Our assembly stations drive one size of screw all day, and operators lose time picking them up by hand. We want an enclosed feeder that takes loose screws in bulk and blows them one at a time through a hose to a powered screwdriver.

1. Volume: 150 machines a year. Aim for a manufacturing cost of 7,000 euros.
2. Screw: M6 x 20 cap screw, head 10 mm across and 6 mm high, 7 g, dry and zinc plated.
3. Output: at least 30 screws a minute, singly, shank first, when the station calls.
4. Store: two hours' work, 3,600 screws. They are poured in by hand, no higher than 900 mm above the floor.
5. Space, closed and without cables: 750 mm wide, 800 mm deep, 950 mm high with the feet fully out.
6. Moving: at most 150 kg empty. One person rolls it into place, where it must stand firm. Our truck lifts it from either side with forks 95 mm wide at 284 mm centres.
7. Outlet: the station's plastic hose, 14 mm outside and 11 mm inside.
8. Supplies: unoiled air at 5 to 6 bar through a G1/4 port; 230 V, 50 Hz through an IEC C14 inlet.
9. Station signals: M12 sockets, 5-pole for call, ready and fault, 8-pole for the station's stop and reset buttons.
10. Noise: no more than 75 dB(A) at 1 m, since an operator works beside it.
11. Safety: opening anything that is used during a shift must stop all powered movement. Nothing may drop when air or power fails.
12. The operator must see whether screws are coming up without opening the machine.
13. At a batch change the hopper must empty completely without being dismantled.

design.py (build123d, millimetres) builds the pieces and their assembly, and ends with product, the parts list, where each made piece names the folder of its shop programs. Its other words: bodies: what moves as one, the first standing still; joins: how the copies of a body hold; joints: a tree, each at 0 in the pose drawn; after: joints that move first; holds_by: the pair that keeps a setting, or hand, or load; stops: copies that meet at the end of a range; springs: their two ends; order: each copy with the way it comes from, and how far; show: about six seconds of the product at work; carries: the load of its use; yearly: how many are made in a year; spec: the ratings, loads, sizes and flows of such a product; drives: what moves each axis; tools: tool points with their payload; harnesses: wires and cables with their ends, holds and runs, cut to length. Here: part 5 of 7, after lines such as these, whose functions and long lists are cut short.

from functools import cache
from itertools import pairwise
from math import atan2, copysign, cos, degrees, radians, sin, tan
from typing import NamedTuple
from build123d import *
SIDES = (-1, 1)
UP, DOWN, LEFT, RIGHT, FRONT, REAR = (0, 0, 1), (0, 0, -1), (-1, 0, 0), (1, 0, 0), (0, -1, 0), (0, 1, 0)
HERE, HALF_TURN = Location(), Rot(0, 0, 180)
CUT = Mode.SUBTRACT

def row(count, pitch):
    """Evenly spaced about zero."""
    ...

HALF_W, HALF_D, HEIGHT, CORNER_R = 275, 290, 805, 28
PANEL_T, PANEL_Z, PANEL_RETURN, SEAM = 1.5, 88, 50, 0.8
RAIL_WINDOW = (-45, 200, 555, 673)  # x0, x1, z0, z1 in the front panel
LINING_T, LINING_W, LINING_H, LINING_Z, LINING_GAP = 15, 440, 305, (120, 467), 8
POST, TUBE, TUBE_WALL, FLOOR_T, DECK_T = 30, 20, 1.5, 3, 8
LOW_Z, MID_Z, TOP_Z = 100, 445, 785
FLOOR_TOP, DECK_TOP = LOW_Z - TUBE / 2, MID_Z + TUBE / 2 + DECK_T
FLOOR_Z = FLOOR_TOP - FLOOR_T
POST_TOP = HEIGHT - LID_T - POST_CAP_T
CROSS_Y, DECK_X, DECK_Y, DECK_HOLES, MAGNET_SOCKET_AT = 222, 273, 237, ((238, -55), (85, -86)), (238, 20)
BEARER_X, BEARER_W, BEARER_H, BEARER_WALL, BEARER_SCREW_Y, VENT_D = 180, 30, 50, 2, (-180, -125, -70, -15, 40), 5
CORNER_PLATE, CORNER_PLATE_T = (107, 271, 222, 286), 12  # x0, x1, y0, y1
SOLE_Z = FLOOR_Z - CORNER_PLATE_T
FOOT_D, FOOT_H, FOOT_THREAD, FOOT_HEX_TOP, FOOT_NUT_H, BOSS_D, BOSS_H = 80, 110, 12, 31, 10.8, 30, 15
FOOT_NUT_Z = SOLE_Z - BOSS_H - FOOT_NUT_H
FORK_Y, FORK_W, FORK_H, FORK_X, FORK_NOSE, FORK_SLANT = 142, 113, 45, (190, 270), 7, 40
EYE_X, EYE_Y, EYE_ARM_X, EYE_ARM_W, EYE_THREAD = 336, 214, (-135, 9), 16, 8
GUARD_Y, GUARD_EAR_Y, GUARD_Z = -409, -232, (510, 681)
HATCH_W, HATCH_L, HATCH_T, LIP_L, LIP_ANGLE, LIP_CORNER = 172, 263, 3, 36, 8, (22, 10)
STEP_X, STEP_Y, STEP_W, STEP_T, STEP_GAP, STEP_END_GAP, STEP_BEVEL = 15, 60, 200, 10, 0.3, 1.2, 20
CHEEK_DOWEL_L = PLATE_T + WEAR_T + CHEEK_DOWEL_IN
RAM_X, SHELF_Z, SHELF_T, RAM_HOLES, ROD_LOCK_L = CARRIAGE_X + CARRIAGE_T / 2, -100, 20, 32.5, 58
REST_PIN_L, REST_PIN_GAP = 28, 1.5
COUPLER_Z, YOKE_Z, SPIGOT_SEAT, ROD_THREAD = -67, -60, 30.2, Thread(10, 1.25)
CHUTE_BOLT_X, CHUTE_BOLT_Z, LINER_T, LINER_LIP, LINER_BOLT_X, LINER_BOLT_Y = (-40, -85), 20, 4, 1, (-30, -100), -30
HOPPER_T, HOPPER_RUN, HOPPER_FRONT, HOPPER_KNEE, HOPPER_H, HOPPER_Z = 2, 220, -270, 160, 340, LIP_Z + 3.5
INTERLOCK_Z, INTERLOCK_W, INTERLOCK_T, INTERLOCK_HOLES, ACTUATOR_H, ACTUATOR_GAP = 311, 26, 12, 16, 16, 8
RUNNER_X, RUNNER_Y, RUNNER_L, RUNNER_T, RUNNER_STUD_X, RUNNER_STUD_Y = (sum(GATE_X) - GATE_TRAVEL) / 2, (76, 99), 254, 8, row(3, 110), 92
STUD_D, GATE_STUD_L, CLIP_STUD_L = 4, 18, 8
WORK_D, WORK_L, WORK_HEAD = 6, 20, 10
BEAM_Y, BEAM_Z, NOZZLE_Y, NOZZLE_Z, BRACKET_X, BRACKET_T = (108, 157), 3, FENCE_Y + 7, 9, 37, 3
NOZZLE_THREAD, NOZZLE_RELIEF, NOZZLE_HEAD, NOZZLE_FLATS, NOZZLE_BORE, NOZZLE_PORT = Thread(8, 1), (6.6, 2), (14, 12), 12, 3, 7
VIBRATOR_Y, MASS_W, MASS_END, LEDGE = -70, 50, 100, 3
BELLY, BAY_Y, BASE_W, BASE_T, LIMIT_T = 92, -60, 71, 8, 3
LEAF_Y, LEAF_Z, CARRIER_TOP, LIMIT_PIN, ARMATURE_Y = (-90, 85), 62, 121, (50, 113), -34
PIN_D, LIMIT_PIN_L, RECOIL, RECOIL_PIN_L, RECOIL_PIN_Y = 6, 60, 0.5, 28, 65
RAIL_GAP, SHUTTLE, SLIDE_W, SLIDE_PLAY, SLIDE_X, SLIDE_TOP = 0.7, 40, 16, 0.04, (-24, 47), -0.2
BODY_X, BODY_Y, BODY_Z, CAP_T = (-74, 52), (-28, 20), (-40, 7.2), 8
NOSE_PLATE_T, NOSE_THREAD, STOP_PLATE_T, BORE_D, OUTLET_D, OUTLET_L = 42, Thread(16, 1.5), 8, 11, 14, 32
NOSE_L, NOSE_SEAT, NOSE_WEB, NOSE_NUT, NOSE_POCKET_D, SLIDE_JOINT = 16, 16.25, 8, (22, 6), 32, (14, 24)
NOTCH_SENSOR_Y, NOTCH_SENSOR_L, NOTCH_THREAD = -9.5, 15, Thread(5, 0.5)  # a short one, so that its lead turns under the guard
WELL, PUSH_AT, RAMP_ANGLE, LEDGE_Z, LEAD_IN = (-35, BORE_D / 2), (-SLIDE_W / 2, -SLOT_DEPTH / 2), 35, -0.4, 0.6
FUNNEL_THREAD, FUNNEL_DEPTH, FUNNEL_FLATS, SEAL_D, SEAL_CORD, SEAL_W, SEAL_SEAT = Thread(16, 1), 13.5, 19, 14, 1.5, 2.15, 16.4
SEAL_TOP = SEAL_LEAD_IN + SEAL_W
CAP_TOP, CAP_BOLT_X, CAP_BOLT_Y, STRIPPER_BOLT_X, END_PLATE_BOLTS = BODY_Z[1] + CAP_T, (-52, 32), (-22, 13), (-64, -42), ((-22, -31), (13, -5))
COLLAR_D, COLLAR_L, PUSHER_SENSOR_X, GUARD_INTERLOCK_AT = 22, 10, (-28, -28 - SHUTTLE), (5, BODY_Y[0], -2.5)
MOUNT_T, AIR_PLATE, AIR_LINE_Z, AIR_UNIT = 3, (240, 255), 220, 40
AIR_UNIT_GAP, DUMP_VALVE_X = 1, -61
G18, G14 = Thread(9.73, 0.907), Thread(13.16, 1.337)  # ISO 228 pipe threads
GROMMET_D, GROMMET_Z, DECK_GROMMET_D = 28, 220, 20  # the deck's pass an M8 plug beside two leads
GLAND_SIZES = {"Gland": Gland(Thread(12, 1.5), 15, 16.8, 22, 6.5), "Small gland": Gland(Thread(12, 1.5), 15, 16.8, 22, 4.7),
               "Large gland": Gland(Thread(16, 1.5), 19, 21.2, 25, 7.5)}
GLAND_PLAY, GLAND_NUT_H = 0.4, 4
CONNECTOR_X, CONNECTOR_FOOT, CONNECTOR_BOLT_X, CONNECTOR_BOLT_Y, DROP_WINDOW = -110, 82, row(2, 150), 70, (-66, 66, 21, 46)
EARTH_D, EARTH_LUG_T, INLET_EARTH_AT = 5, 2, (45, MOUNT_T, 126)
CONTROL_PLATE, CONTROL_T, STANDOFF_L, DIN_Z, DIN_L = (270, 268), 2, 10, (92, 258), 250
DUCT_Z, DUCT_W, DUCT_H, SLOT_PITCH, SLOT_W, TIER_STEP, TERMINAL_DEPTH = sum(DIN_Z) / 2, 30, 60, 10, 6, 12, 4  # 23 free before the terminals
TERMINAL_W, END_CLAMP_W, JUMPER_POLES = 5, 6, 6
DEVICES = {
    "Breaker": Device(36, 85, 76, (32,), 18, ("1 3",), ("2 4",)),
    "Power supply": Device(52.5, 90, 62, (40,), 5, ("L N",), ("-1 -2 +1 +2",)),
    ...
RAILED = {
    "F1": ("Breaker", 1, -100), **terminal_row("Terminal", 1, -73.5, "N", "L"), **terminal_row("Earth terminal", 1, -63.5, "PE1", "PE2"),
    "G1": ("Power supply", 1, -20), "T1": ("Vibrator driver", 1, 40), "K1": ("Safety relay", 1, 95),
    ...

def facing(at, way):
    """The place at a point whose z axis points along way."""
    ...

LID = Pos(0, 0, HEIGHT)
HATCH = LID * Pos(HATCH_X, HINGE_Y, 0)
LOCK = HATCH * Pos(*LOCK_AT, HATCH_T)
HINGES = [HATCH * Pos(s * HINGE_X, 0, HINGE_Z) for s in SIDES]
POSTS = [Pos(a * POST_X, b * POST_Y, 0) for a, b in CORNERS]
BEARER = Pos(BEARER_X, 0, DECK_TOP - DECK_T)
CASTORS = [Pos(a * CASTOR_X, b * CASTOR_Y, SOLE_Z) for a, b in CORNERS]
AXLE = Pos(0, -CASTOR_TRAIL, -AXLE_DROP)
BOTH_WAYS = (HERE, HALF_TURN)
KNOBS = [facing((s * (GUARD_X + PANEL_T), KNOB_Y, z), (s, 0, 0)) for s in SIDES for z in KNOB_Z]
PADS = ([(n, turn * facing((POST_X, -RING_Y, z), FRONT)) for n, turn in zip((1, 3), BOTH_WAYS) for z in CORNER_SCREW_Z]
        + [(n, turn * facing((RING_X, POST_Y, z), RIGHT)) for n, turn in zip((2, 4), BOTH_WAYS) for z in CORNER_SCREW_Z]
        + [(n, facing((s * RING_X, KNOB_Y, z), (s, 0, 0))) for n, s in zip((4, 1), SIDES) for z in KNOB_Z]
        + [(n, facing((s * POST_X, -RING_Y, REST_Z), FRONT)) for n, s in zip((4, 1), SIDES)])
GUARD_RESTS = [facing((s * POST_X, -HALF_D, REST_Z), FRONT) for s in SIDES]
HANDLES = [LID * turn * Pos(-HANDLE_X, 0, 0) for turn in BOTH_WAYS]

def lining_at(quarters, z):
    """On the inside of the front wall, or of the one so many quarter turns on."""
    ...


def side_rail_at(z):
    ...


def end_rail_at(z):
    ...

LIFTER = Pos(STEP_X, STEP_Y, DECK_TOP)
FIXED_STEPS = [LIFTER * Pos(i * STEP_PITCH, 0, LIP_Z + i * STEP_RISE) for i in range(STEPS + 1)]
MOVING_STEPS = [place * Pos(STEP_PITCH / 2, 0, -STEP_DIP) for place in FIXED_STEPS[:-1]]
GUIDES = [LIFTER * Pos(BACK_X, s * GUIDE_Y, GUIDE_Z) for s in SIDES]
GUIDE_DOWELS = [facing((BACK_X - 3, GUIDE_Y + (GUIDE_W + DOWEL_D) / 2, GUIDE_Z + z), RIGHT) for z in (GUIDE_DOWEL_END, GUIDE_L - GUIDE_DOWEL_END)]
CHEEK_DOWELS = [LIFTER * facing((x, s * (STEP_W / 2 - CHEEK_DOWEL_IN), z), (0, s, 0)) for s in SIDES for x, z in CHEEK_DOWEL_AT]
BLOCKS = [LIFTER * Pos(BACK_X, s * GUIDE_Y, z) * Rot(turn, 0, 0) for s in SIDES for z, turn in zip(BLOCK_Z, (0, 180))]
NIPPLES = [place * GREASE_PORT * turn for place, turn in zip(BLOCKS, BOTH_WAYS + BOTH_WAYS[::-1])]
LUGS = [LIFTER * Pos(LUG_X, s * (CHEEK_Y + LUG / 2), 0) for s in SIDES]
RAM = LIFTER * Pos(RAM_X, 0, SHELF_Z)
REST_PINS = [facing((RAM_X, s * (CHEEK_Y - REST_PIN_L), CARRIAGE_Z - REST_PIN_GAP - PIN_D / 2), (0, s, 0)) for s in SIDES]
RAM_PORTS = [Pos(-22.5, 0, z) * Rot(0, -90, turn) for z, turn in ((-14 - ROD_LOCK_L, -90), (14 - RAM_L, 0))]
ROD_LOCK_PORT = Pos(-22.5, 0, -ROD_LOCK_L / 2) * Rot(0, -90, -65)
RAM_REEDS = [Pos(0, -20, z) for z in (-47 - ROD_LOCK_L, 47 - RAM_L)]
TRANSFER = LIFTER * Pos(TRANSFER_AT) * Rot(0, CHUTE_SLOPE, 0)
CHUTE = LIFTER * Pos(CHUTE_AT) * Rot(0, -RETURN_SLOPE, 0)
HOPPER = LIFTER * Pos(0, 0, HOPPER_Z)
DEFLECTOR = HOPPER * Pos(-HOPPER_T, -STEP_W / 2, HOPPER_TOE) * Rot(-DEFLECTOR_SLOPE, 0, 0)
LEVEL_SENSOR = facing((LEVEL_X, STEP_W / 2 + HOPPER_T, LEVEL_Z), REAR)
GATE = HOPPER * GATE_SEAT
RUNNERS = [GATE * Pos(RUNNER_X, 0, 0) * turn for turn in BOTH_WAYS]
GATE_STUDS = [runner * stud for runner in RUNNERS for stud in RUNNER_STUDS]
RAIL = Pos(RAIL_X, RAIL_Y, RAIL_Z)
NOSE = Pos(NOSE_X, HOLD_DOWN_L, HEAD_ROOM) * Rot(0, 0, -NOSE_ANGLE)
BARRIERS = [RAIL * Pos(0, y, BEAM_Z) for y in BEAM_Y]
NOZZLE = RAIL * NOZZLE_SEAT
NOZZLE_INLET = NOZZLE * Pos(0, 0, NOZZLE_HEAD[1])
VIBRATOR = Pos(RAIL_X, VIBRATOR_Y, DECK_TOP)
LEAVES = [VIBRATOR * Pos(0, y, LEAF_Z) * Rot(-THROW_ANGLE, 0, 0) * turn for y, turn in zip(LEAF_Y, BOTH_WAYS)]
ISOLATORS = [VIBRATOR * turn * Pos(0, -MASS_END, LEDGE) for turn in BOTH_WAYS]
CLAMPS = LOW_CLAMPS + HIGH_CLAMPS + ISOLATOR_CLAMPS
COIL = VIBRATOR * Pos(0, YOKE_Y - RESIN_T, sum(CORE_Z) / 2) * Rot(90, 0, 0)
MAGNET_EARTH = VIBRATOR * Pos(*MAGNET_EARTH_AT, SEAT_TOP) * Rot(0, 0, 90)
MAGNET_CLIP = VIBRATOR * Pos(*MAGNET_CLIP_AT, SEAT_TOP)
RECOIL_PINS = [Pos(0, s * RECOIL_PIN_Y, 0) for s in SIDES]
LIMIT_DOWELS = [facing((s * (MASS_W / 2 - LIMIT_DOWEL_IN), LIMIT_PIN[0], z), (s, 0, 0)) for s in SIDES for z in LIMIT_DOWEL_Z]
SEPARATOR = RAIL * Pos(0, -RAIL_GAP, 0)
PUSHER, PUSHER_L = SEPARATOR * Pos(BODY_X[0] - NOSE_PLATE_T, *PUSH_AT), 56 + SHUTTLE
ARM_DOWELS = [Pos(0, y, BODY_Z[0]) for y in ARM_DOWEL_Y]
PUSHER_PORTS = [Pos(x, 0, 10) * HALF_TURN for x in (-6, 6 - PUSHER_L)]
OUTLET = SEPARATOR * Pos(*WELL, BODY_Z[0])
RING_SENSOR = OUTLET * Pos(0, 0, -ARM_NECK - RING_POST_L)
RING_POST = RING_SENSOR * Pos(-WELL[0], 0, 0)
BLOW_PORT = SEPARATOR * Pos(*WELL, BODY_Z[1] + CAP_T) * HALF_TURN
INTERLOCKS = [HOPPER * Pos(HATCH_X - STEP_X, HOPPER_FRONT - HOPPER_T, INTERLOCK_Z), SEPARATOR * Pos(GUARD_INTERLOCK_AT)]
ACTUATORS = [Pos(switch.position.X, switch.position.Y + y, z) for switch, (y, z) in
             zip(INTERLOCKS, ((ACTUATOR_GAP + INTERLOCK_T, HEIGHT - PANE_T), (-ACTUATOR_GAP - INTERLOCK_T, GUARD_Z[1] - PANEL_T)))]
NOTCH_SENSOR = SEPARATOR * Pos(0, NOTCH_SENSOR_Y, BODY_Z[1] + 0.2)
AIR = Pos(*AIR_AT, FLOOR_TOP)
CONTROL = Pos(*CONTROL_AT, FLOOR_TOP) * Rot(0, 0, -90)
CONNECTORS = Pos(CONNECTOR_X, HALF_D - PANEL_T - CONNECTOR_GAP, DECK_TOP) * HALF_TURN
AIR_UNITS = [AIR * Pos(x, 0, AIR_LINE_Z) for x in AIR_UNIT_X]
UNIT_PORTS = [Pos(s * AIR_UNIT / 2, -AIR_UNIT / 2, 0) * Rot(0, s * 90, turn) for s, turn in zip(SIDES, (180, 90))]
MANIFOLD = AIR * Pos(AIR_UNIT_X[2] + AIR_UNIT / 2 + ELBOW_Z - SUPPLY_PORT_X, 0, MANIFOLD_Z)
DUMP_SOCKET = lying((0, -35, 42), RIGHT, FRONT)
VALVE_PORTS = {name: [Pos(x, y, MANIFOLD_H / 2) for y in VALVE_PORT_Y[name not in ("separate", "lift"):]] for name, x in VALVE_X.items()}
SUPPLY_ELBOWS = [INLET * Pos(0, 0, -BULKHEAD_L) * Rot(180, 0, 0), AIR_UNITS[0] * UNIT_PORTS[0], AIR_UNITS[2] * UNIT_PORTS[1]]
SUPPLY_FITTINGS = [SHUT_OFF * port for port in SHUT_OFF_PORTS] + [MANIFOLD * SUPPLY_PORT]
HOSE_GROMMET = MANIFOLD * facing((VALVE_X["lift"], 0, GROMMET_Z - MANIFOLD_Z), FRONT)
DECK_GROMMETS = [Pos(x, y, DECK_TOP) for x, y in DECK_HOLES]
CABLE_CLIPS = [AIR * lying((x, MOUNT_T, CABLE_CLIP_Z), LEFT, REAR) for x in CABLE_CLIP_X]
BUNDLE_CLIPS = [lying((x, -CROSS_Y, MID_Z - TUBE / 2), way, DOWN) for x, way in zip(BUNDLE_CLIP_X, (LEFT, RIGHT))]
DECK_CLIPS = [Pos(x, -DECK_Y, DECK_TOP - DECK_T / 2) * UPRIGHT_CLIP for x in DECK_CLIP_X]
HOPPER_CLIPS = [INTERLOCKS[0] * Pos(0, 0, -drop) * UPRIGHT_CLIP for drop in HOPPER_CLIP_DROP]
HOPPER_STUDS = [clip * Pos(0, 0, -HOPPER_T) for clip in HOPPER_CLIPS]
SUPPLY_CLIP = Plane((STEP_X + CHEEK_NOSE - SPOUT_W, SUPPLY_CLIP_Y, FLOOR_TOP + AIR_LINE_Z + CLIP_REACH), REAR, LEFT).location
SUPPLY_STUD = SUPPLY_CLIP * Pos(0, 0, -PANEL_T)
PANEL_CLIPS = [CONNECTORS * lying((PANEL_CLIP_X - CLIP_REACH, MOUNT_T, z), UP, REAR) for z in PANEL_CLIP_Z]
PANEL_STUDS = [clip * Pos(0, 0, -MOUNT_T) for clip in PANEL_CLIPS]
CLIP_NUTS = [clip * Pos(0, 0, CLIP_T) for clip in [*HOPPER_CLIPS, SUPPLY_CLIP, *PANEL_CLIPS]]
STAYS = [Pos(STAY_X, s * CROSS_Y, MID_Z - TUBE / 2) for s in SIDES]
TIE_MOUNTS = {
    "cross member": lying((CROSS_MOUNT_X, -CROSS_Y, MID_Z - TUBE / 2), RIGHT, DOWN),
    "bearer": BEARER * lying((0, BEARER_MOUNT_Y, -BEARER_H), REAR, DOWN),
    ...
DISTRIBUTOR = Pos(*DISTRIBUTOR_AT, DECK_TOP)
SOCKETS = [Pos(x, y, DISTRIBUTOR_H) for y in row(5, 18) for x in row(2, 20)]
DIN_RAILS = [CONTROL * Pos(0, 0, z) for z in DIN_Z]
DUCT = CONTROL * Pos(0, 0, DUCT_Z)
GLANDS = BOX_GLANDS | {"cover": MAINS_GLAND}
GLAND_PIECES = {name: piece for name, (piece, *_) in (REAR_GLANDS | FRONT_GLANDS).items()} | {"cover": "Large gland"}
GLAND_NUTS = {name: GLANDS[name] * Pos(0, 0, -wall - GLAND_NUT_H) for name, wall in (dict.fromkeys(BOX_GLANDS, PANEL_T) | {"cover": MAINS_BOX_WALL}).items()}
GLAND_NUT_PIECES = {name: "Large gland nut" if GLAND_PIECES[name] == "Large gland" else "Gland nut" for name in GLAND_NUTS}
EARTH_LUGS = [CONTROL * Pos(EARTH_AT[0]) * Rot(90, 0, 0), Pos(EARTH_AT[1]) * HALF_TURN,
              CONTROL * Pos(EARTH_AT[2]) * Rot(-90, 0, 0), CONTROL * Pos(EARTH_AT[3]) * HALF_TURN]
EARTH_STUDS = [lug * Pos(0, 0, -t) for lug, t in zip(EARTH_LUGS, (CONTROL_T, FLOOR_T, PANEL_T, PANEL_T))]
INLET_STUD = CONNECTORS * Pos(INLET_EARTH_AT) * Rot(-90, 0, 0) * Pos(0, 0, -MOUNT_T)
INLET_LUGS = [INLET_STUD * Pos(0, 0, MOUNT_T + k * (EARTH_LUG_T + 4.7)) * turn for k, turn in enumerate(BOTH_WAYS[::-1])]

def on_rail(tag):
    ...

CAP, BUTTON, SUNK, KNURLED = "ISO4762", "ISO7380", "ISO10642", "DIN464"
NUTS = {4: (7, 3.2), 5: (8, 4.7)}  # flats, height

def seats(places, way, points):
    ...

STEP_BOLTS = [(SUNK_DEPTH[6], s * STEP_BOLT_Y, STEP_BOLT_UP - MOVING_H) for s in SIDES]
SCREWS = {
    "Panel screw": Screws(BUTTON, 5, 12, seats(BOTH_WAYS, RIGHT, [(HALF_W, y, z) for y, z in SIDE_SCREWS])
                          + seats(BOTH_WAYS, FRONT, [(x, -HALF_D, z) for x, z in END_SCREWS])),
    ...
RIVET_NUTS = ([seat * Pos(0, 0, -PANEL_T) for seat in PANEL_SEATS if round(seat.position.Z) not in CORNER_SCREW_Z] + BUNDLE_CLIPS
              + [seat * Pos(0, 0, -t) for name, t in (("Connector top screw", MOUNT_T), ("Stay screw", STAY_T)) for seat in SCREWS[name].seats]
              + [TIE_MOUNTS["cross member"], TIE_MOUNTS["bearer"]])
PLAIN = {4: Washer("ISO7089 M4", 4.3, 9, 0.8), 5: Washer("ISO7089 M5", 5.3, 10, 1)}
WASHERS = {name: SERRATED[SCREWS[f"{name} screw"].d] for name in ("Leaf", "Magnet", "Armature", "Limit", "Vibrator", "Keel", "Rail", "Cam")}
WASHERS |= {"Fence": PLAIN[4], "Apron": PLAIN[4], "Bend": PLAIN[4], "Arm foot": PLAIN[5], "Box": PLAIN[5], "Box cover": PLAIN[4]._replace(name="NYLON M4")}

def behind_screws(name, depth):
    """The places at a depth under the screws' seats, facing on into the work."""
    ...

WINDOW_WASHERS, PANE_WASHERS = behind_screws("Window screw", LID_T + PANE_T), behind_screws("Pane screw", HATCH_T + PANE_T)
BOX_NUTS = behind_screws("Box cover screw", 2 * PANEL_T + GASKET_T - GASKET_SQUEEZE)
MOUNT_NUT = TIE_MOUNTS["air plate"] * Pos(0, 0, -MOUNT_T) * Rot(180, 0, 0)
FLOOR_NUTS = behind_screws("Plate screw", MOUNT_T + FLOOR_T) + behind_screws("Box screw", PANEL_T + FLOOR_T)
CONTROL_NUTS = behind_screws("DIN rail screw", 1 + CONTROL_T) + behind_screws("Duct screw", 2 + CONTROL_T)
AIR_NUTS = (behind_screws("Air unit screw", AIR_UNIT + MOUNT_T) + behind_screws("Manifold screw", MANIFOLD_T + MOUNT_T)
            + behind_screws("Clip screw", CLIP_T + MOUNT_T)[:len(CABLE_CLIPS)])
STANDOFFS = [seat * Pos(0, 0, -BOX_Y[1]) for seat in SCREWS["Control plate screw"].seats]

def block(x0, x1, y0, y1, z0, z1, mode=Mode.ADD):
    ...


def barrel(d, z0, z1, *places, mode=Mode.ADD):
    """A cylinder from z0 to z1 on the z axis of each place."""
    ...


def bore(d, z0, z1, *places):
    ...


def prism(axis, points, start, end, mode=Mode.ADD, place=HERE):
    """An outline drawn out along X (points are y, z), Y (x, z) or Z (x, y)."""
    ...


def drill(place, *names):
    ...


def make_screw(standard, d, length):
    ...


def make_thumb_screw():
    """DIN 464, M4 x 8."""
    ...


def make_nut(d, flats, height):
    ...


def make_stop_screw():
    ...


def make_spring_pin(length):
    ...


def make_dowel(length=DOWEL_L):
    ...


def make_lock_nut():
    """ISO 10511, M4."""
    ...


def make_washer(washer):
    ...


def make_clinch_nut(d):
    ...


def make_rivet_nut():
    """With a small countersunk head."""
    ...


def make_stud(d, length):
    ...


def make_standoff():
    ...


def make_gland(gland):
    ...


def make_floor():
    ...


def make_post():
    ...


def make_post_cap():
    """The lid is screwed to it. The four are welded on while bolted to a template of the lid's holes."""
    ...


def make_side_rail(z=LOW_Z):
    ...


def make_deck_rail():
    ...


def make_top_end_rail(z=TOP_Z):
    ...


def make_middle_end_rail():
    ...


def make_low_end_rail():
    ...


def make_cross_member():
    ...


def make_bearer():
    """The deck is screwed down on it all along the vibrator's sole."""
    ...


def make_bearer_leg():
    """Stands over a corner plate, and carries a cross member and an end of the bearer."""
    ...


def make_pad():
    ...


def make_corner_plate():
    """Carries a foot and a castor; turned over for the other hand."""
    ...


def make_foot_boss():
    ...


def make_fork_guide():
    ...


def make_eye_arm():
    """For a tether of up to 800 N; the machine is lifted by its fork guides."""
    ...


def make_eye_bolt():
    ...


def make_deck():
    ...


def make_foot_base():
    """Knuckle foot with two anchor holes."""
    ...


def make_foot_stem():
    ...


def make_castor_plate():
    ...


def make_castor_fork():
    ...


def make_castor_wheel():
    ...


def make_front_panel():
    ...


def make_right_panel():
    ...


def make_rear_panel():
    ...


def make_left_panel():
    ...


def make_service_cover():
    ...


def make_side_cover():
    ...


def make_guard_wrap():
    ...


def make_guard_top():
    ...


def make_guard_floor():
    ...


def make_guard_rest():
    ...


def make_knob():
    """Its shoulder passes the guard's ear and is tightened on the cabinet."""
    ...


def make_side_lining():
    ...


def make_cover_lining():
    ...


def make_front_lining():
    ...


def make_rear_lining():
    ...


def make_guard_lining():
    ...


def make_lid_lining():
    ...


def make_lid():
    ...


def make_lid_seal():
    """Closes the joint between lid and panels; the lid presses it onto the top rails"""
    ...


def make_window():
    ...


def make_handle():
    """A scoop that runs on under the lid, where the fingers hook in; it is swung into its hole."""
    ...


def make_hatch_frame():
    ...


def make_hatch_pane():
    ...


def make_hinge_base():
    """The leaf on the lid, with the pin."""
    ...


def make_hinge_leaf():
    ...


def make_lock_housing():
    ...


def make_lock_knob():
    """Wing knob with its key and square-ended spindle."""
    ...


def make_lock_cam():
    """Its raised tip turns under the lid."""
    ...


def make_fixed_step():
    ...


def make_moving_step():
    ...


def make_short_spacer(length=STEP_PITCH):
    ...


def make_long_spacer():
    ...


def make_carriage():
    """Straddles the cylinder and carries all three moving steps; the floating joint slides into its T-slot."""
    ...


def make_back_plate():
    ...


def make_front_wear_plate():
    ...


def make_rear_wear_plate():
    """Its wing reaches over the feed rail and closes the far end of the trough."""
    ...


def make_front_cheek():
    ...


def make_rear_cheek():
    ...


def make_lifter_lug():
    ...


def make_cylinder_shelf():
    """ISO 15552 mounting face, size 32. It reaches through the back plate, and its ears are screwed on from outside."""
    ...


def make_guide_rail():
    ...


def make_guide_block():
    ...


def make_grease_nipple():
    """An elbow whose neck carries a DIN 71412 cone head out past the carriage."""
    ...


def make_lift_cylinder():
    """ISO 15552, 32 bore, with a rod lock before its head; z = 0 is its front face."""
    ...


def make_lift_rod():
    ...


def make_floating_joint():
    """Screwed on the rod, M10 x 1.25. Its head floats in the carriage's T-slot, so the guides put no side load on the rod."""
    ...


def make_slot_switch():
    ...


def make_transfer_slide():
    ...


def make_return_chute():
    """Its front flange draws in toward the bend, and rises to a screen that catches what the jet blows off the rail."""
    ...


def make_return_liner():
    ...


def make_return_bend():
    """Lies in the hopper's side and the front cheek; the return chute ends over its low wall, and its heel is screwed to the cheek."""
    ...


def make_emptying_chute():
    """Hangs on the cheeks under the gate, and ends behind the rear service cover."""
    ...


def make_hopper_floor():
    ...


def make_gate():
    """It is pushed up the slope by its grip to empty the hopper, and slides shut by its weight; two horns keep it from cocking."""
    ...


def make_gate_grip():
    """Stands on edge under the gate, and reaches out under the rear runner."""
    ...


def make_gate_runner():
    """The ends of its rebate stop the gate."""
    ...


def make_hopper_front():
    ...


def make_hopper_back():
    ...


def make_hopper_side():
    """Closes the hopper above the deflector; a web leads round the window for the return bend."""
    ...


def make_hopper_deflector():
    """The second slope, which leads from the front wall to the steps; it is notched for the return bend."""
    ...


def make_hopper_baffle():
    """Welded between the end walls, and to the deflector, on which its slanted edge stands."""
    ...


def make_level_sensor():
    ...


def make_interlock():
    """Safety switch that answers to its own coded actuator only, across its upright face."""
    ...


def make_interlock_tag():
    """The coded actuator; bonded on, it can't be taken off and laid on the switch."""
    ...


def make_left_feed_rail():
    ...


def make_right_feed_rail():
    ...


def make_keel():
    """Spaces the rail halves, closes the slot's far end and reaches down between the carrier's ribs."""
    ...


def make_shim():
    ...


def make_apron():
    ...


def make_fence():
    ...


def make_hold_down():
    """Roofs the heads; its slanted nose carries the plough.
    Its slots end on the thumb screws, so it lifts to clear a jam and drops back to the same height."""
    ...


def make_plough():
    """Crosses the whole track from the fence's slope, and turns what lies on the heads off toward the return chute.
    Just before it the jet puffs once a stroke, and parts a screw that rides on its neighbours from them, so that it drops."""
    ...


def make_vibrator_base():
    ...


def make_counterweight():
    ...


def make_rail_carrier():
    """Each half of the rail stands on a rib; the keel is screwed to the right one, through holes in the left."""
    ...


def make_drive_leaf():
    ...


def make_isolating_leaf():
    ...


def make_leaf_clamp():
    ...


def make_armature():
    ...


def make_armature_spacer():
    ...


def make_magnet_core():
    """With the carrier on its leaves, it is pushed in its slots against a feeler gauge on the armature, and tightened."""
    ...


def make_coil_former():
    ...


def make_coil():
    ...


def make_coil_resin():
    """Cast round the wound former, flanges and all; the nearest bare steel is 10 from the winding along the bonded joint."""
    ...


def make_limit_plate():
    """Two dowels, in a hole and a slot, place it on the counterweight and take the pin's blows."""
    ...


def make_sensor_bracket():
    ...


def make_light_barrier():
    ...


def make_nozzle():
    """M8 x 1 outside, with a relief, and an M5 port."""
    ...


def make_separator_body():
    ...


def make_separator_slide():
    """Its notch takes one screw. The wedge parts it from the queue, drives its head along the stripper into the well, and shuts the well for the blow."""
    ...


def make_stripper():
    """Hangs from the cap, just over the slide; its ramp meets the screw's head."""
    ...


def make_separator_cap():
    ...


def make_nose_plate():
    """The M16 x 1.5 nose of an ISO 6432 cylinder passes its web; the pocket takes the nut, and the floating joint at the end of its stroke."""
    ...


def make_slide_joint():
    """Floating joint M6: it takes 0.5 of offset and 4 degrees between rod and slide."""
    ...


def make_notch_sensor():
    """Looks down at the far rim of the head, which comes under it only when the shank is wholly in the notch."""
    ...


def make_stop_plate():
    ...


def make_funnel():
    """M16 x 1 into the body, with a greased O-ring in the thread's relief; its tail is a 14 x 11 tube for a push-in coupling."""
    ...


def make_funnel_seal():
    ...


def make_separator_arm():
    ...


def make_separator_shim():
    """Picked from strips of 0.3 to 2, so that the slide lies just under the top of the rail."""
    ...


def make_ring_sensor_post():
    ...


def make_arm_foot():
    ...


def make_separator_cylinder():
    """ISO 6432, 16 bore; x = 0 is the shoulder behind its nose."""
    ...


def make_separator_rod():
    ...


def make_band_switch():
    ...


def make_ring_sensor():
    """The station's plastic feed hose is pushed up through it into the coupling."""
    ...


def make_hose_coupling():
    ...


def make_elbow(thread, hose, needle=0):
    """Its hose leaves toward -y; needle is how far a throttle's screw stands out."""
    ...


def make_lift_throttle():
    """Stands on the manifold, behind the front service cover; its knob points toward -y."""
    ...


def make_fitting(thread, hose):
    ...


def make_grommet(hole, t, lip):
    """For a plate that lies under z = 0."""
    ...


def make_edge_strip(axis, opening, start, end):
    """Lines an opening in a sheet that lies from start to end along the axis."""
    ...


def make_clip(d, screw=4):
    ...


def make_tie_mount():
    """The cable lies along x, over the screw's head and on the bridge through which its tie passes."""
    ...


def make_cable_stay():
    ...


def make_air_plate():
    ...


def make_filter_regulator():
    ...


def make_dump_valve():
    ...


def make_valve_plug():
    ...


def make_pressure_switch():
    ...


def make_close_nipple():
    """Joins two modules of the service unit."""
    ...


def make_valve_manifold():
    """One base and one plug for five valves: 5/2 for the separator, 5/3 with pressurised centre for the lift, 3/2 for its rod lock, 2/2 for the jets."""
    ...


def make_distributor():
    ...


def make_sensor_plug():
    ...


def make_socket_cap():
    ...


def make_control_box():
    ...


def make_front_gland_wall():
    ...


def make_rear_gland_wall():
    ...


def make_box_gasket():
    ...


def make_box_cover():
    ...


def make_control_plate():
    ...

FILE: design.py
def make_din_rail():
    """EN 60715, 35 x 7.5."""
    half = [(0, 13.5), (-6.5, 13.5), (-6.5, 17.5), (-7.5, 17.5), (-7.5, 12.5), (-1, 12.5)]
    with BuildPart() as part:
        prism("X", half + [(y, -z) for y, z in half[::-1]], -DIN_L / 2, DIN_L / 2)
        drill(DIN_RAILS[0], "DIN rail screw")
    return part.part


def din_housing(width, upper_half):
    """A housing that hooks behind the lips of the rail."""
    half = [(-7.5, 17.6), (-6.45, 17.6), (-6.45, 16.9), (-5, 16.9), *upper_half]
    prism("X", half + [(y, -z) for y, z in half[::-1]], -width / 2, width / 2)


def entries(device):
    """The mouth of each of a device's terminals."""
    return {pin: facing((x, -device.tiers[tier], side * (device.height / 2 - TIER_STEP * tier)), (0, 0, side))
            for side, tiers in zip(SIDES, (device.lower, device.upper)) for tier, pins in enumerate(map(str.split, tiers))
            for pin, x in zip(pins, row(len(pins), device.pitch))}


def make_din_device(device):
    shoulders, mouths = [5, *[y + 7 for y in device.tiers], device.depth], entries(device).values()
    with BuildPart() as part:
        din_housing(device.width, [(-y, device.height / 2 - TIER_STEP * k) for k, pair in enumerate(pairwise(shoulders)) for y in pair])
        bore(min(0.8 * device.pitch, 7), -TERMINAL_DEPTH, 0, *mouths)
        bore(3.5, 4.5, 7, *[facing((mouth * Pos(0, 0, -6)).position, FRONT) for mouth in mouths])  # clamp screws
        if device is DEVICES["Terminal"]:
            block(-1, 1, -device.depth, 12 - device.depth, -1, 1, CUT)  # takes a jumper
    return part.part


def make_jumper(poles):
    """From the first terminal that it bridges."""
    y, last = -DEVICES["Terminal"].depth, (poles - 1) * TERMINAL_W
    with BuildPart() as part:
        block(-2, last + 2, y - 3, y, -1.5, 1.5)
        with Locations((last / 2, y + 5, 0)), GridLocations(TERMINAL_W, 0, poles, 1):
            Box(2.04, 10, 2)
    return part.part


def make_end_clamp():
    with BuildPart() as part:
        din_housing(END_CLAMP_W, [(-5, 22), (-22, 22), (-35, 12)])
    return part.part


def make_cable_duct():
    half, w = DIN_L / 2, DUCT_W / 2
    with BuildPart() as part:
        block(-half, half, -DUCT_H, 0, -w, w)
        block(-half, half, -DUCT_H, -2, 1.5 - w, w - 1.5, CUT)
        for s in SIDES:
            block(-half, half, 2 - DUCT_H, 4 - DUCT_H, s * (w - 0.6), s * w, CUT)  # grooves for the lid
        with Locations((0, -8, 0)), GridLocations(SLOT_PITCH, 0, DIN_L // SLOT_PITCH - 2, 1):
            Box(SLOT_W, DUCT_H, DUCT_W, align=(Align.CENTER, Align.MAX, Align.CENTER), mode=CUT)
        drill(DUCT, "Duct screw")
    return part.part


def make_duct_lid():
    w = DUCT_W / 2
    half = [(-1.2, w + 1.2), (3.9, w + 1.2), (3.9, w), (2.05, w - 0.5), (2.05, w), (0, w)]
    with BuildPart() as part:
        prism("X", half + [(y, -z) for y, z in half[::-1]], -DIN_L / 2, DIN_L / 2, place=Pos(0, -DUCT_H, 0))
    return part.part


def make_earth_lug():
    """Ring lug on its toothed washer."""
    with BuildPart() as part:
        barrel(10, 0, EARTH_LUG_T)
        block(0, 9, -2.5, 2.5, 1, EARTH_LUG_T)
        block(8, 16, -2.5, 2.5, 1, 6)
        bore(EARTH_D + 0.3, 0, EARTH_LUG_T)
    return part.part


# ---------------------------------------------------------------- assembly


def placed(places, piece):
    return [place * piece for place in places]


def fitted(name):
    washer = WASHERS.get(name.removesuffix(" screw"))
    return placed([seat * Pos(0, 0, washer.t if washer else 0) for seat in SCREWS[name].seats], make_screw(*SCREWS[name][:3]))


def washers(kind):
    return placed(SCREWS[f"{kind} screw"].seats, make_washer(WASHERS[kind]))


def lock_nuts(places, grip):
    return placed([place * Pos(0, 0, grip) for place in places], make_lock_nut())


def snapped_on(name):
    return placed([on_rail(tag) for tag, (piece, *_) in RAILED.items() if piece == name], make_din_device(DEVICES[name]))


def glands(name):
    return placed([GLANDS[key] for key, piece in GLAND_PIECES.items() if piece == name], make_gland(GLAND_SIZES[name]))


def gland_nuts(name, d, flats):
    return placed([GLAND_NUTS[key] for key, piece in GLAND_NUT_PIECES.items() if piece == name], make_nut(d, flats, GLAND_NUT_H))


def behind(step):
    return seats(step, RIGHT, [(STEP_T, y, z) for _, y, z in STEP_BOLTS])


QUEUE = [RAIL * Pos(0, y, 0) for y in (*[5 + 10.2 * k for k in range(14)], 215, 262, 300, 345, 372, 420, 455)]

if __name__ == "__main__":
    turned_over = (Rot(180, 0, 0), HERE, Rot(0, 180, 0), HALF_TURN)
    assembly = Compound(children=[
        Pos(0, 0, FLOOR_Z) * make_floor(),  # Floor-1
        *placed(FLOOR_NUTS, make_clinch_nut(5)),  # Floor nut
        *placed([p * Pos(0, 0, FLOOR_TOP) for p in POSTS], make_post()),  # Post
        *placed([p * Pos(0, 0, POST_TOP) for p in POSTS], make_post_cap()),  # Post cap
        *placed([t * side_rail_at(z) for z in (LOW_Z, TOP_Z) for t in BOTH_WAYS], make_side_rail()),  # Side rail
        *placed([t * side_rail_at(MID_Z) for t in BOTH_WAYS], make_deck_rail()),  # Deck rail
        *placed([t * end_rail_at(LOW_Z) for t in BOTH_WAYS], make_low_end_rail()),  # Low end rail
        *placed([t * end_rail_at(MID_Z) for t in BOTH_WAYS], make_middle_end_rail()),  # Middle end rail
        *placed([t * end_rail_at(TOP_Z) for t in BOTH_WAYS], make_top_end_rail()),  # Top end rail
        *placed([Pos(0, s * CROSS_Y, MID_Z) for s in SIDES], make_cross_member()),  # Cross member
        BEARER * make_bearer(),  # Bearer-1
        *placed([Pos(BEARER_X, s * CROSS_Y, (LOW_Z + MID_Z - TUBE) / 2) * Rot(0, 90, 0) for s in SIDES], make_bearer_leg()),  # Bearer leg
        *placed(RIVET_NUTS, make_rivet_nut()),  # Rivet nut
        *placed([place for _, place in PADS], make_pad()),  # Pad
        *placed([p * Pos(0, 0, SOLE_Z + CORNER_PLATE_T / 2) * t for p, t in zip(POSTS, turned_over)], make_corner_plate()),  # Corner plate
        *placed([p * Pos(0, 0, SOLE_Z - BOSS_H) for p in POSTS], make_foot_boss()),  # Foot boss
        *placed([t * Pos(FORK_X[0], s * FORK_Y, FLOOR_Z) for t in BOTH_WAYS for s in SIDES], make_fork_guide()),  # Fork guide
        Pos(EYE_X, EYE_Y, FLOOR_Z) * make_eye_arm(),  # Eye arm-1
        Pos(EYE_X, EYE_Y, FLOOR_Z) * make_eye_bolt(),  # Eye bolt-1
        *placed(POSTS, make_foot_base()),  # Foot base
        *placed(POSTS, make_foot_stem()),  # Foot stem
        *placed([p * Pos(0, 0, FOOT_NUT_Z) for p in POSTS], make_nut(FOOT_THREAD, 18, FOOT_NUT_H)),  # Foot nut
        *placed(CASTORS, make_castor_plate()),  # Castor plate
        *placed(CASTORS, make_castor_fork()),  # Castor fork
        *placed([c * AXLE for c in CASTORS], make_castor_wheel()),  # Castor wheel
        *fitted("Castor screw"),  # Castor screw
        Pos(0, 0, DECK_TOP) * make_deck(),  # Deck-1
        *fitted("Deck screw"),  # Deck screw
        *fitted("Bearer screw"),  # Bearer screw

        HERE * make_front_panel(),  # Front panel-1
        HERE * make_right_panel(),  # Right panel-1
        HERE * make_rear_panel(),  # Rear panel-1
        HERE * make_left_panel(),  # Left panel-1
        *placed(BOTH_WAYS, make_service_cover()),  # Service cover
        *fitted("Panel screw"),  # Panel screw
        HERE * make_side_cover(),  # Side cover-1
        *fitted("Side cover screw"),  # Side cover screw
        *placed(GUARD_RESTS, make_guard_rest()),  # Guard rest
        HERE * make_guard_wrap(),  # Guard wrap-1
        Pos(0, 0, GUARD_Z[1] - PANEL_T) * make_guard_top(),  # Guard top-1
        Pos(0, 0, GUARD_Z[0]) * make_guard_floor(),  # Guard floor-1
        *placed(KNOBS, make_knob()),  # Knob
        *placed([lining_at(1, z) for z in LINING_Z] + [lining_at(3, LINING_Z[1])], make_side_lining()),  # Side lining
        lining_at(3, LINING_Z[0]) * make_cover_lining(),  # Cover lining-1
        lining_at(0, LINING_Z[1]) * make_front_lining(),  # Front lining-1
        lining_at(2, LINING_Z[1]) * make_rear_lining(),  # Rear lining-1
        Pos(0, GUARD_Y + PANEL_T, GUARD_Z[0] + LINING_GAP) * make_guard_lining(),  # Guard lining-1
        LID * make_lid_lining(),  # Lid lining-1

        LID * make_lid(),  # Lid-1
        *fitted("Lid screw"),  # Lid screw
        LID * make_lid_seal(),  # Lid seal-1
        LID * make_window(),  # Window-1
        *fitted("Window screw"),  # Window screw
        *placed(WINDOW_WASHERS, make_washer(PLAIN[4])),  # Window washer
        *lock_nuts(WINDOW_WASHERS, PLAIN[4].t),  # Window nut
        *placed(HANDLES, make_handle()),  # Handle
        HATCH * make_hatch_frame(),  # Hatch frame-1
        HATCH * make_hatch_pane(),  # Hatch pane-1
        *fitted("Pane screw"),  # Pane screw
        *placed(PANE_WASHERS, make_washer(PLAIN[4])),  # Pane washer
        *lock_nuts(PANE_WASHERS, PLAIN[4].t),  # Pane nut
        *placed(HINGES, make_hinge_base()),  # Hinge base
        *placed(HINGES, make_hinge_leaf()),  # Hinge leaf
        *fitted("Hinge screw"),  # Hinge screw
        *fitted("Hatch screw"),  # Hatch screw
        LOCK * make_lock_housing(),  # Lock housing-1
        LOCK * Pos(0, 0, -HATCH_T - 4) * make_nut(16, 19, 4),  # Lock nut-1
        LOCK * make_lock_knob(),  # Lock knob-1
        LOCK * make_lock_cam(),  # Lock cam-1
        *washers("Cam"),  # Cam washer
        *fitted("Cam screw"),  # Cam screw

        *placed(FIXED_STEPS, make_fixed_step()),  # Fixed step
        *placed(MOVING_STEPS, make_moving_step()),  # Moving step
        *placed(behind(MOVING_STEPS[0]), make_long_spacer()),  # Long spacer
        *placed(behind(MOVING_STEPS[1]), make_short_spacer()),  # Short spacer
        *fitted("Low step screw"),  # Low step screw
        *fitted("Middle step screw"),  # Middle step screw
        *fitted("Top step screw"),  # Top step screw
        LIFTER * make_carriage(),  # Carriage-1
        LIFTER * make_back_plate(),  # Back plate-1
        LIFTER * make_front_cheek(),  # Front cheek-1
        LIFTER * make_rear_cheek(),  # Rear cheek-1
        LIFTER * make_front_wear_plate(),  # Front wear plate-1
        LIFTER * make_rear_wear_plate(),  # Rear wear plate-1
        *placed(CHEEK_DOWELS, make_dowel(CHEEK_DOWEL_L)),  # Cheek dowel
        *placed([LIFTER * pin for pin in REST_PINS], make_spring_pin(REST_PIN_L)),  # Rest pin
        *fitted("Cheek screw"),  # Cheek screw
        *placed(LUGS, make_lifter_lug()),  # Lifter lug
        *fitted("Lug screw"),  # Lug screw
        *fitted("Lifter screw"),  # Lifter screw
        *placed(GUIDES, make_guide_rail()),  # Guide rail
        *placed(BLOCKS, make_guide_block()),  # Guide block
        *placed(NIPPLES, make_grease_nipple()),  # Grease nipple
        *fitted("Guide screw"),  # Guide screw
        *fitted("Block screw"),  # Block screw
        RAM * make_cylinder_shelf(),  # Cylinder shelf-1
        *fitted("Shelf screw"),  # Shelf screw
        RAM * make_lift_cylinder(),  # Lift cylinder-1
        RAM * make_lift_rod(),  # Lift rod-1
        *fitted("Cylinder screw"),  # Cylinder screw
        LIFTER * Pos(RAM_X, 0, COUPLER_Z - 5) * make_nut(10, 16, 5),  # Rod nut-1
        LIFTER * Pos(RAM_X, 0, COUPLER_Z) * make_floating_joint(),  # Floating joint-1
        *placed([RAM * port for port in RAM_PORTS], make_elbow(G18.d, 6)),  # Lift elbow
        RAM * ROD_LOCK_PORT * make_elbow(5, 4),  # Rod lock elbow-1
        *placed([RAM * reed for reed in RAM_REEDS], make_slot_switch()),  # Lift sensor
        TRANSFER * make_transfer_slide(),  # Transfer slide-1
        *fitted("Transfer screw"),  # Transfer screw
        CHUTE * make_return_chute(),  # Return chute-1
        CHUTE * make_return_liner(),  # Return liner-1
        *fitted("Liner screw"),  # Liner screw
        *lock_nuts(behind_screws("Liner screw", LINER_T), PANEL_T),  # Liner nut
        *fitted("Chute screw"),  # Chute screw
        LIFTER * make_return_bend(),  # Return bend-1
        *washers("Bend"),  # Bend washer
        *fitted("Bend screw"),  # Bend screw
        HOPPER * make_hopper_floor(),  # Hopper floor-1
        HOPPER * make_hopper_front(),  # Hopper front-1
        HOPPER * make_hopper_back(),  # Hopper back-1
        HOPPER * make_hopper_side(),  # Hopper side-1
        DEFLECTOR * make_hopper_deflector(),  # Hopper deflector-1
        HOPPER * make_hopper_baffle(),  # Hopper baffle-1
        *fitted("Hopper screw"),  # Hopper screw
        GATE * make_gate(),  # Gate-1
        GATE * make_gate_grip(),  # Gate grip-1
        *placed(RUNNERS, make_gate_runner()),  # Gate runner
        *placed(GATE_STUDS, make_stud(STUD_D, GATE_STUD_L)),  # Gate stud
        *lock_nuts(GATE_STUDS, HOPPER_T + RUNNER_T),  # Gate nut

        *placed([*HOPPER_STUDS, SUPPLY_STUD, *PANEL_STUDS], make_stud(STUD_D, CLIP_STUD_L)),  # Clip stud
        *placed(CLIP_NUTS, make_nut(STUD_D, *NUTS[STUD_D])),  # Clip nut
        LIFTER * make_emptying_chute(),  # Emptying chute-1
        *fitted("Emptying chute screw"),  # Emptying chute screw
        HOPPER * LEVEL_SENSOR * make_level_sensor(),  # Level sensor-1
        *placed([HOPPER * LEVEL_SENSOR * Pos(0, 0, z) for z in (0, -HOPPER_T - 6)], make_nut(12, 18, 6)),  # Sensor nut
        *placed(INTERLOCKS, make_interlock()),  # Interlock
        *placed(ACTUATORS, make_interlock_tag()),  # Interlock tag
        *fitted("Hatch interlock screw"),  # Hatch interlock screw
        *lock_nuts(behind_screws("Hatch interlock screw", INTERLOCK_T), HOPPER_T),  # Interlock nut
        *fitted("Guard interlock screw"),  # Guard interlock screw

        VIBRATOR * make_vibrator_base(),  # Vibrator base-1
        VIBRATOR * make_counterweight(),  # Counterweight-1
        VIBRATOR * make_rail_carrier(),  # Rail carrier-1
        *placed(LEAVES, make_drive_leaf()),  # Drive leaf
        *placed(ISOLATORS, make_isolating_leaf()),  # Isolating leaf
        *placed(CLAMPS, make_leaf_clamp()),  # Leaf clamp
        *washers("Leaf"),  # Leaf washer
        *fitted("Leaf screw"),  # Leaf screw
        VIBRATOR * make_magnet_core(),  # Magnet core-1
        COIL * make_coil_former(),  # Coil former-1
        COIL * make_coil(),  # Coil-1
        COIL * make_coil_resin(),  # Coil resin-1
        *washers("Magnet"),  # Magnet washer
        *fitted("Magnet screw"),  # Magnet screw
        VIBRATOR * make_armature(),  # Armature-1
        VIBRATOR * make_armature_spacer(),  # Armature spacer-1
        *washers("Armature"),  # Armature washer
        *fitted("Armature screw"),  # Armature screw
        *placed([VIBRATOR * Pos(s * (MASS_W + LIMIT_T) / 2, 0, 0) for s in SIDES], make_limit_plate()),  # Limit plate
        VIBRATOR * facing((-LIMIT_PIN_L / 2, *LIMIT_PIN), RIGHT) * make_spring_pin(LIMIT_PIN_L),  # Limit pin-1
        *placed([VIBRATOR * pin for pin in RECOIL_PINS], make_spring_pin(RECOIL_PIN_L)),  # Recoil pin
        *placed([VIBRATOR * dowel for dowel in LIMIT_DOWELS], make_dowel()),  # Limit dowel
        *washers("Limit"),  # Limit washer
        *fitted("Limit screw"),  # Limit screw
        *washers("Vibrator"),  # Vibrator washer
        *fitted("Vibrator screw"),  # Vibrator screw
        RAIL * make_left_feed_rail(),  # Left feed rail-1
        RAIL * make_right_feed_rail(),  # Right feed rail-1
        RAIL * make_keel(),  # Keel-1
        RAIL * make_shim(),  # Shim-1
        RAIL * make_fence(),  # Fence-1
        RAIL * make_apron(),  # Apron-1
        RAIL * make_hold_down(),  # Hold down-1
        RAIL * NOSE * make_plough(),  # Plough-1
        *washers("Rail"),  # Rail washer
        *fitted("Rail screw"),  # Rail screw
        *washers("Fence"),  # Fence washer
        *fitted("Fence screw"),  # Fence screw
        *washers("Apron"),  # Apron washer
        *fitted("Apron screw"),  # Apron screw
        *placed(SCREWS["Hold down screw"].seats, make_thumb_screw()),  # Hold down screw
        *washers("Keel"),  # Keel washer
        *fitted("Keel screw"),  # Keel screw
        RAIL * make_sensor_bracket(),  # Sensor bracket-1
        *fitted("Bracket screw"),  # Bracket screw
        *placed(BARRIERS, make_light_barrier()),  # Light barrier
        *fitted("Barrier screw"),  # Barrier screw
        NOZZLE * make_nozzle(),  # Nozzle-1
        NOZZLE * Pos(0, 0, -BRACKET_T - 4) * make_nut(NOZZLE_THREAD.d, 13, 4),  # Nozzle nut-1
        NOZZLE_INLET * make_elbow(5, 4, needle=7),  # Nozzle elbow-1
        *placed(QUEUE, make_screw(CAP, WORK_D, WORK_L)),  # Workpiece

        SEPARATOR * make_arm_foot(),  # Arm foot-1
        SEPARATOR * make_separator_arm(),  # Separator arm-1
        *placed([SEPARATOR * dowel * Pos(0, 0, -7) for dowel in ARM_DOWELS] + [LIFTER * dowel for dowel in GUIDE_DOWELS], make_dowel()),  # Dowel
        *fitted("Arm screw"),  # Arm screw
        *washers("Arm foot"),  # Arm foot washer
        *fitted("Arm foot screw"),  # Arm foot screw
        SEPARATOR * make_separator_shim(),  # Separator shim-1
        SEPARATOR * make_separator_body(),  # Separator body-1
        *fitted("Separator screw"),  # Separator screw
        SEPARATOR * make_separator_slide(),  # Separator slide-1
        SEPARATOR * make_stripper(),  # Stripper-1
        *fitted("Stripper screw"),  # Stripper screw
        SEPARATOR * make_separator_cap(),  # Separator cap-1
        *fitted("Cap screw"),  # Cap screw
        SEPARATOR * make_nose_plate(),  # Nose plate-1
        *fitted("Nose plate screw"),  # Nose plate screw
        SEPARATOR * make_stop_plate(),  # Stop plate-1
        *fitted("Stop plate screw"),  # Stop plate screw
        SEPARATOR * facing((SLIDE_X[1] + 20, *PUSH_AT), RIGHT) * make_stop_screw(),  # Stop screw-1
        SEPARATOR * facing((BODY_X[1] + STOP_PLATE_T, *PUSH_AT), RIGHT) * make_nut(5, 8, 2.5),  # Stop nut-1
        PUSHER * make_separator_cylinder(),  # Separator cylinder-1
        PUSHER * make_separator_rod(),  # Separator rod-1
        PUSHER * facing((NOSE_WEB, 0, 0), RIGHT) * Rot(0, 0, 30) * make_nut(NOSE_THREAD.d, *NOSE_NUT),  # Nose nut-1
        SEPARATOR * facing((SLIDE_X[0], *PUSH_AT), LEFT) * make_slide_joint(),  # Slide joint-1
        SEPARATOR * facing((SLIDE_X[0] - SLIDE_JOINT[1], *PUSH_AT), LEFT) * make_nut(6, 10, 3.2),  # Slide nut-1
        NOTCH_SENSOR * make_notch_sensor(),  # Notch sensor-1
        SEPARATOR * Pos(0, NOTCH_SENSOR_Y, CAP_TOP) * make_nut(NOTCH_THREAD.d, 8, 2.7),  # Notch sensor nut-1
        *placed([PUSHER * port for port in PUSHER_PORTS], make_elbow(5, 4, needle=7)),  # Separator throttle
        *placed([PUSHER * Pos(x, 0, 0) for x in PUSHER_SENSOR_X], make_band_switch()),  # Separator sensor
        BLOW_PORT * make_elbow(G18.d, 6, needle=3),  # Blow elbow-1
        OUTLET * make_funnel(),  # Funnel-1
        OUTLET * Pos(0, 0, SEAL_TOP - SEAL_W / 2) * make_funnel_seal(),  # Funnel seal-1
        RING_POST * make_ring_sensor_post(),  # Ring sensor post-1
        RING_SENSOR * make_ring_sensor(),  # Ring sensor-1
        *fitted("Ring sensor screw"),  # Ring sensor screw
        OUTLET * Pos(0, 0, -OUTLET_L - 1) * make_hose_coupling(),  # Hose coupling-1

        AIR * make_air_plate(),  # Air plate-1
        *placed(AIR_NUTS, make_clinch_nut(4)),  # Air plate nut
        MOUNT_NUT * make_clinch_nut(5),  # Mount nut-1
        AIR_UNITS[0] * make_filter_regulator(),  # Filter regulator-1
        AIR_UNITS[1] * make_dump_valve(),  # Dump valve-1
        AIR_UNITS[1] * DUMP_SOCKET * make_valve_plug(),  # Valve plug-1
        *fitted("Valve plug screw"),  # Valve plug screw
        AIR_UNITS[2] * make_pressure_switch(),  # Pressure switch-1
        *placed([AIR_UNITS[1] * port * Pos(0, 0, AIR_UNIT_GAP / 2) for port in UNIT_PORTS], make_close_nipple()),  # Close nipple
        *fitted("Air unit screw"),  # Air unit screw
        MANIFOLD * make_valve_manifold(),  # Valve manifold-1
        *fitted("Manifold screw"),  # Manifold screw
        *fitted("Plate screw"),  # Plate screw
        *placed(SUPPLY_ELBOWS, make_elbow(G14.d, 8)),  # Supply elbow
        *placed(SUPPLY_FITTINGS, make_fitting(G14.d, 8)),  # Supply fitting
        *placed([MANIFOLD * port * Rot(0, 0, turn) for port, turn in zip(VALVE_PORTS["lift"], (90, 0))], make_lift_throttle()),  # Lift throttle
        MANIFOLD * VALVE_PORTS["blow"][0] * make_fitting(G18.d, 6),  # Large fitting-1
        *placed([MANIFOLD * port for port in [*VALVE_PORTS["separate"], *VALVE_PORTS["reject"], *VALVE_PORTS["unlock"]]], make_fitting(G18.d, 4)),  # Small fitting
        HOSE_GROMMET * make_grommet(GROMMET_D, MOUNT_T, 2),  # Hose grommet-1
        *placed(DECK_GROMMETS, make_grommet(DECK_GROMMET_D, DECK_T, 1.4)),  # Deck grommet
        HERE * make_edge_strip("Y", RAIL_WINDOW, -HALF_D, PANEL_T - HALF_D),  # Front edge strip-1
        CONNECTORS * make_edge_strip("Z", DROP_WINDOW, 0, MOUNT_T),  # Rear edge strip-1
        *placed([*CABLE_CLIPS, MAGNET_CLIP], make_clip(6)),  # Cable clip
        *placed(BUNDLE_CLIPS, make_clip(12.5, screw=5)),  # Bundle clip
        *fitted("Bundle screw"),  # Bundle screw
        *placed(DECK_CLIPS[:2], make_clip(4)),  # Small clip
        DECK_CLIPS[2] * make_clip(6),  # Hose clip-1
        *placed(DECK_CLIPS[3:] + HOPPER_CLIPS, make_clip(5)),  # Lead clip
        *placed(PANEL_CLIPS, make_clip(11.5)),  # Panel clip
        SUPPLY_CLIP * make_clip(8),  # Supply clip-1
        *fitted("Clip screw"),  # Clip screw
        *placed(STAYS, make_cable_stay()),  # Cable stay
        *fitted("Stay screw"),  # Stay screw
        *placed(TIE_MOUNTS.values(), make_tie_mount()),  # Tie mount
        *fitted("Mount screw"),  # Mount screw
        DISTRIBUTOR * make_distributor(),  # Distributor-1
        *fitted("Distributor screw"),  # Distributor screw
        *placed([DISTRIBUTOR * socket for socket in SOCKETS[:-1]], make_sensor_plug()),  # Sensor plug
        DISTRIBUTOR * SOCKETS[-1] * make_socket_cap(),  # Socket cap-1

        CONTROL * make_control_box(),  # Control box-1
        CONTROL * make_front_gland_wall(),  # Front gland wall-1
        CONTROL * make_rear_gland_wall(),  # Rear gland wall-1
        *placed(BOX_NUTS, make_clinch_nut(4)),  # Box nut
        *placed(STANDOFFS, make_standoff()),  # Standoff
        *washers("Box"),  # Box washer
        *fitted("Box screw"),  # Box screw
        *glands("Gland"),  # Gland
        *glands("Small gland"),  # Small gland
        *glands("Large gland"),  # Large gland
        *gland_nuts("Gland nut", 12, 17),  # Gland nut
        *gland_nuts("Large gland nut", 16, 22),  # Large gland nut
        CONTROL * make_box_gasket(),  # Box gasket-1
        CONTROL * make_box_cover(),  # Box cover-1
        *washers("Box cover"),  # Box cover washer
        *fitted("Box cover screw"),  # Box cover screw
        CONTROL * make_control_plate(),  # Control plate-1
        *placed(CONTROL_NUTS, make_clinch_nut(4)),  # Control plate nut
        *fitted("Control plate screw"),  # Control plate screw
        *placed(DIN_RAILS, make_din_rail()),  # DIN rail
        *fitted("DIN rail screw"),  # DIN rail screw
        DUCT * make_cable_duct(),  # Cable duct-1
        DUCT * make_duct_lid(),  # Duct lid-1
        *fitted("Duct screw"),  # Duct screw
        *placed([*EARTH_LUGS, *INLET_LUGS, MAGNET_EARTH], make_earth_lug()),  # Earth lug
        *fitted("Earth screw"),  # Earth screw
        *placed(EARTH_STUDS, make_stud(EARTH_D, 12)),  # Earth stud
        INLET_STUD * make_stud(EARTH_D, 20),  # Inlet earth stud-1
        *placed([lug * Pos(0, 0, EARTH_LUG_T) for lug in EARTH_LUGS + INLET_LUGS], make_nut(EARTH_D, *NUTS[EARTH_D])),  # Earth nut
        *snapped_on("Breaker"),  # Breaker
        *snapped_on("Power supply"),  # Power supply
        *snapped_on("Vibrator driver"),  # Vibrator driver
        *snapped_on("Safety relay"),  # Safety relay
        *snapped_on("Controller"),  # Controller
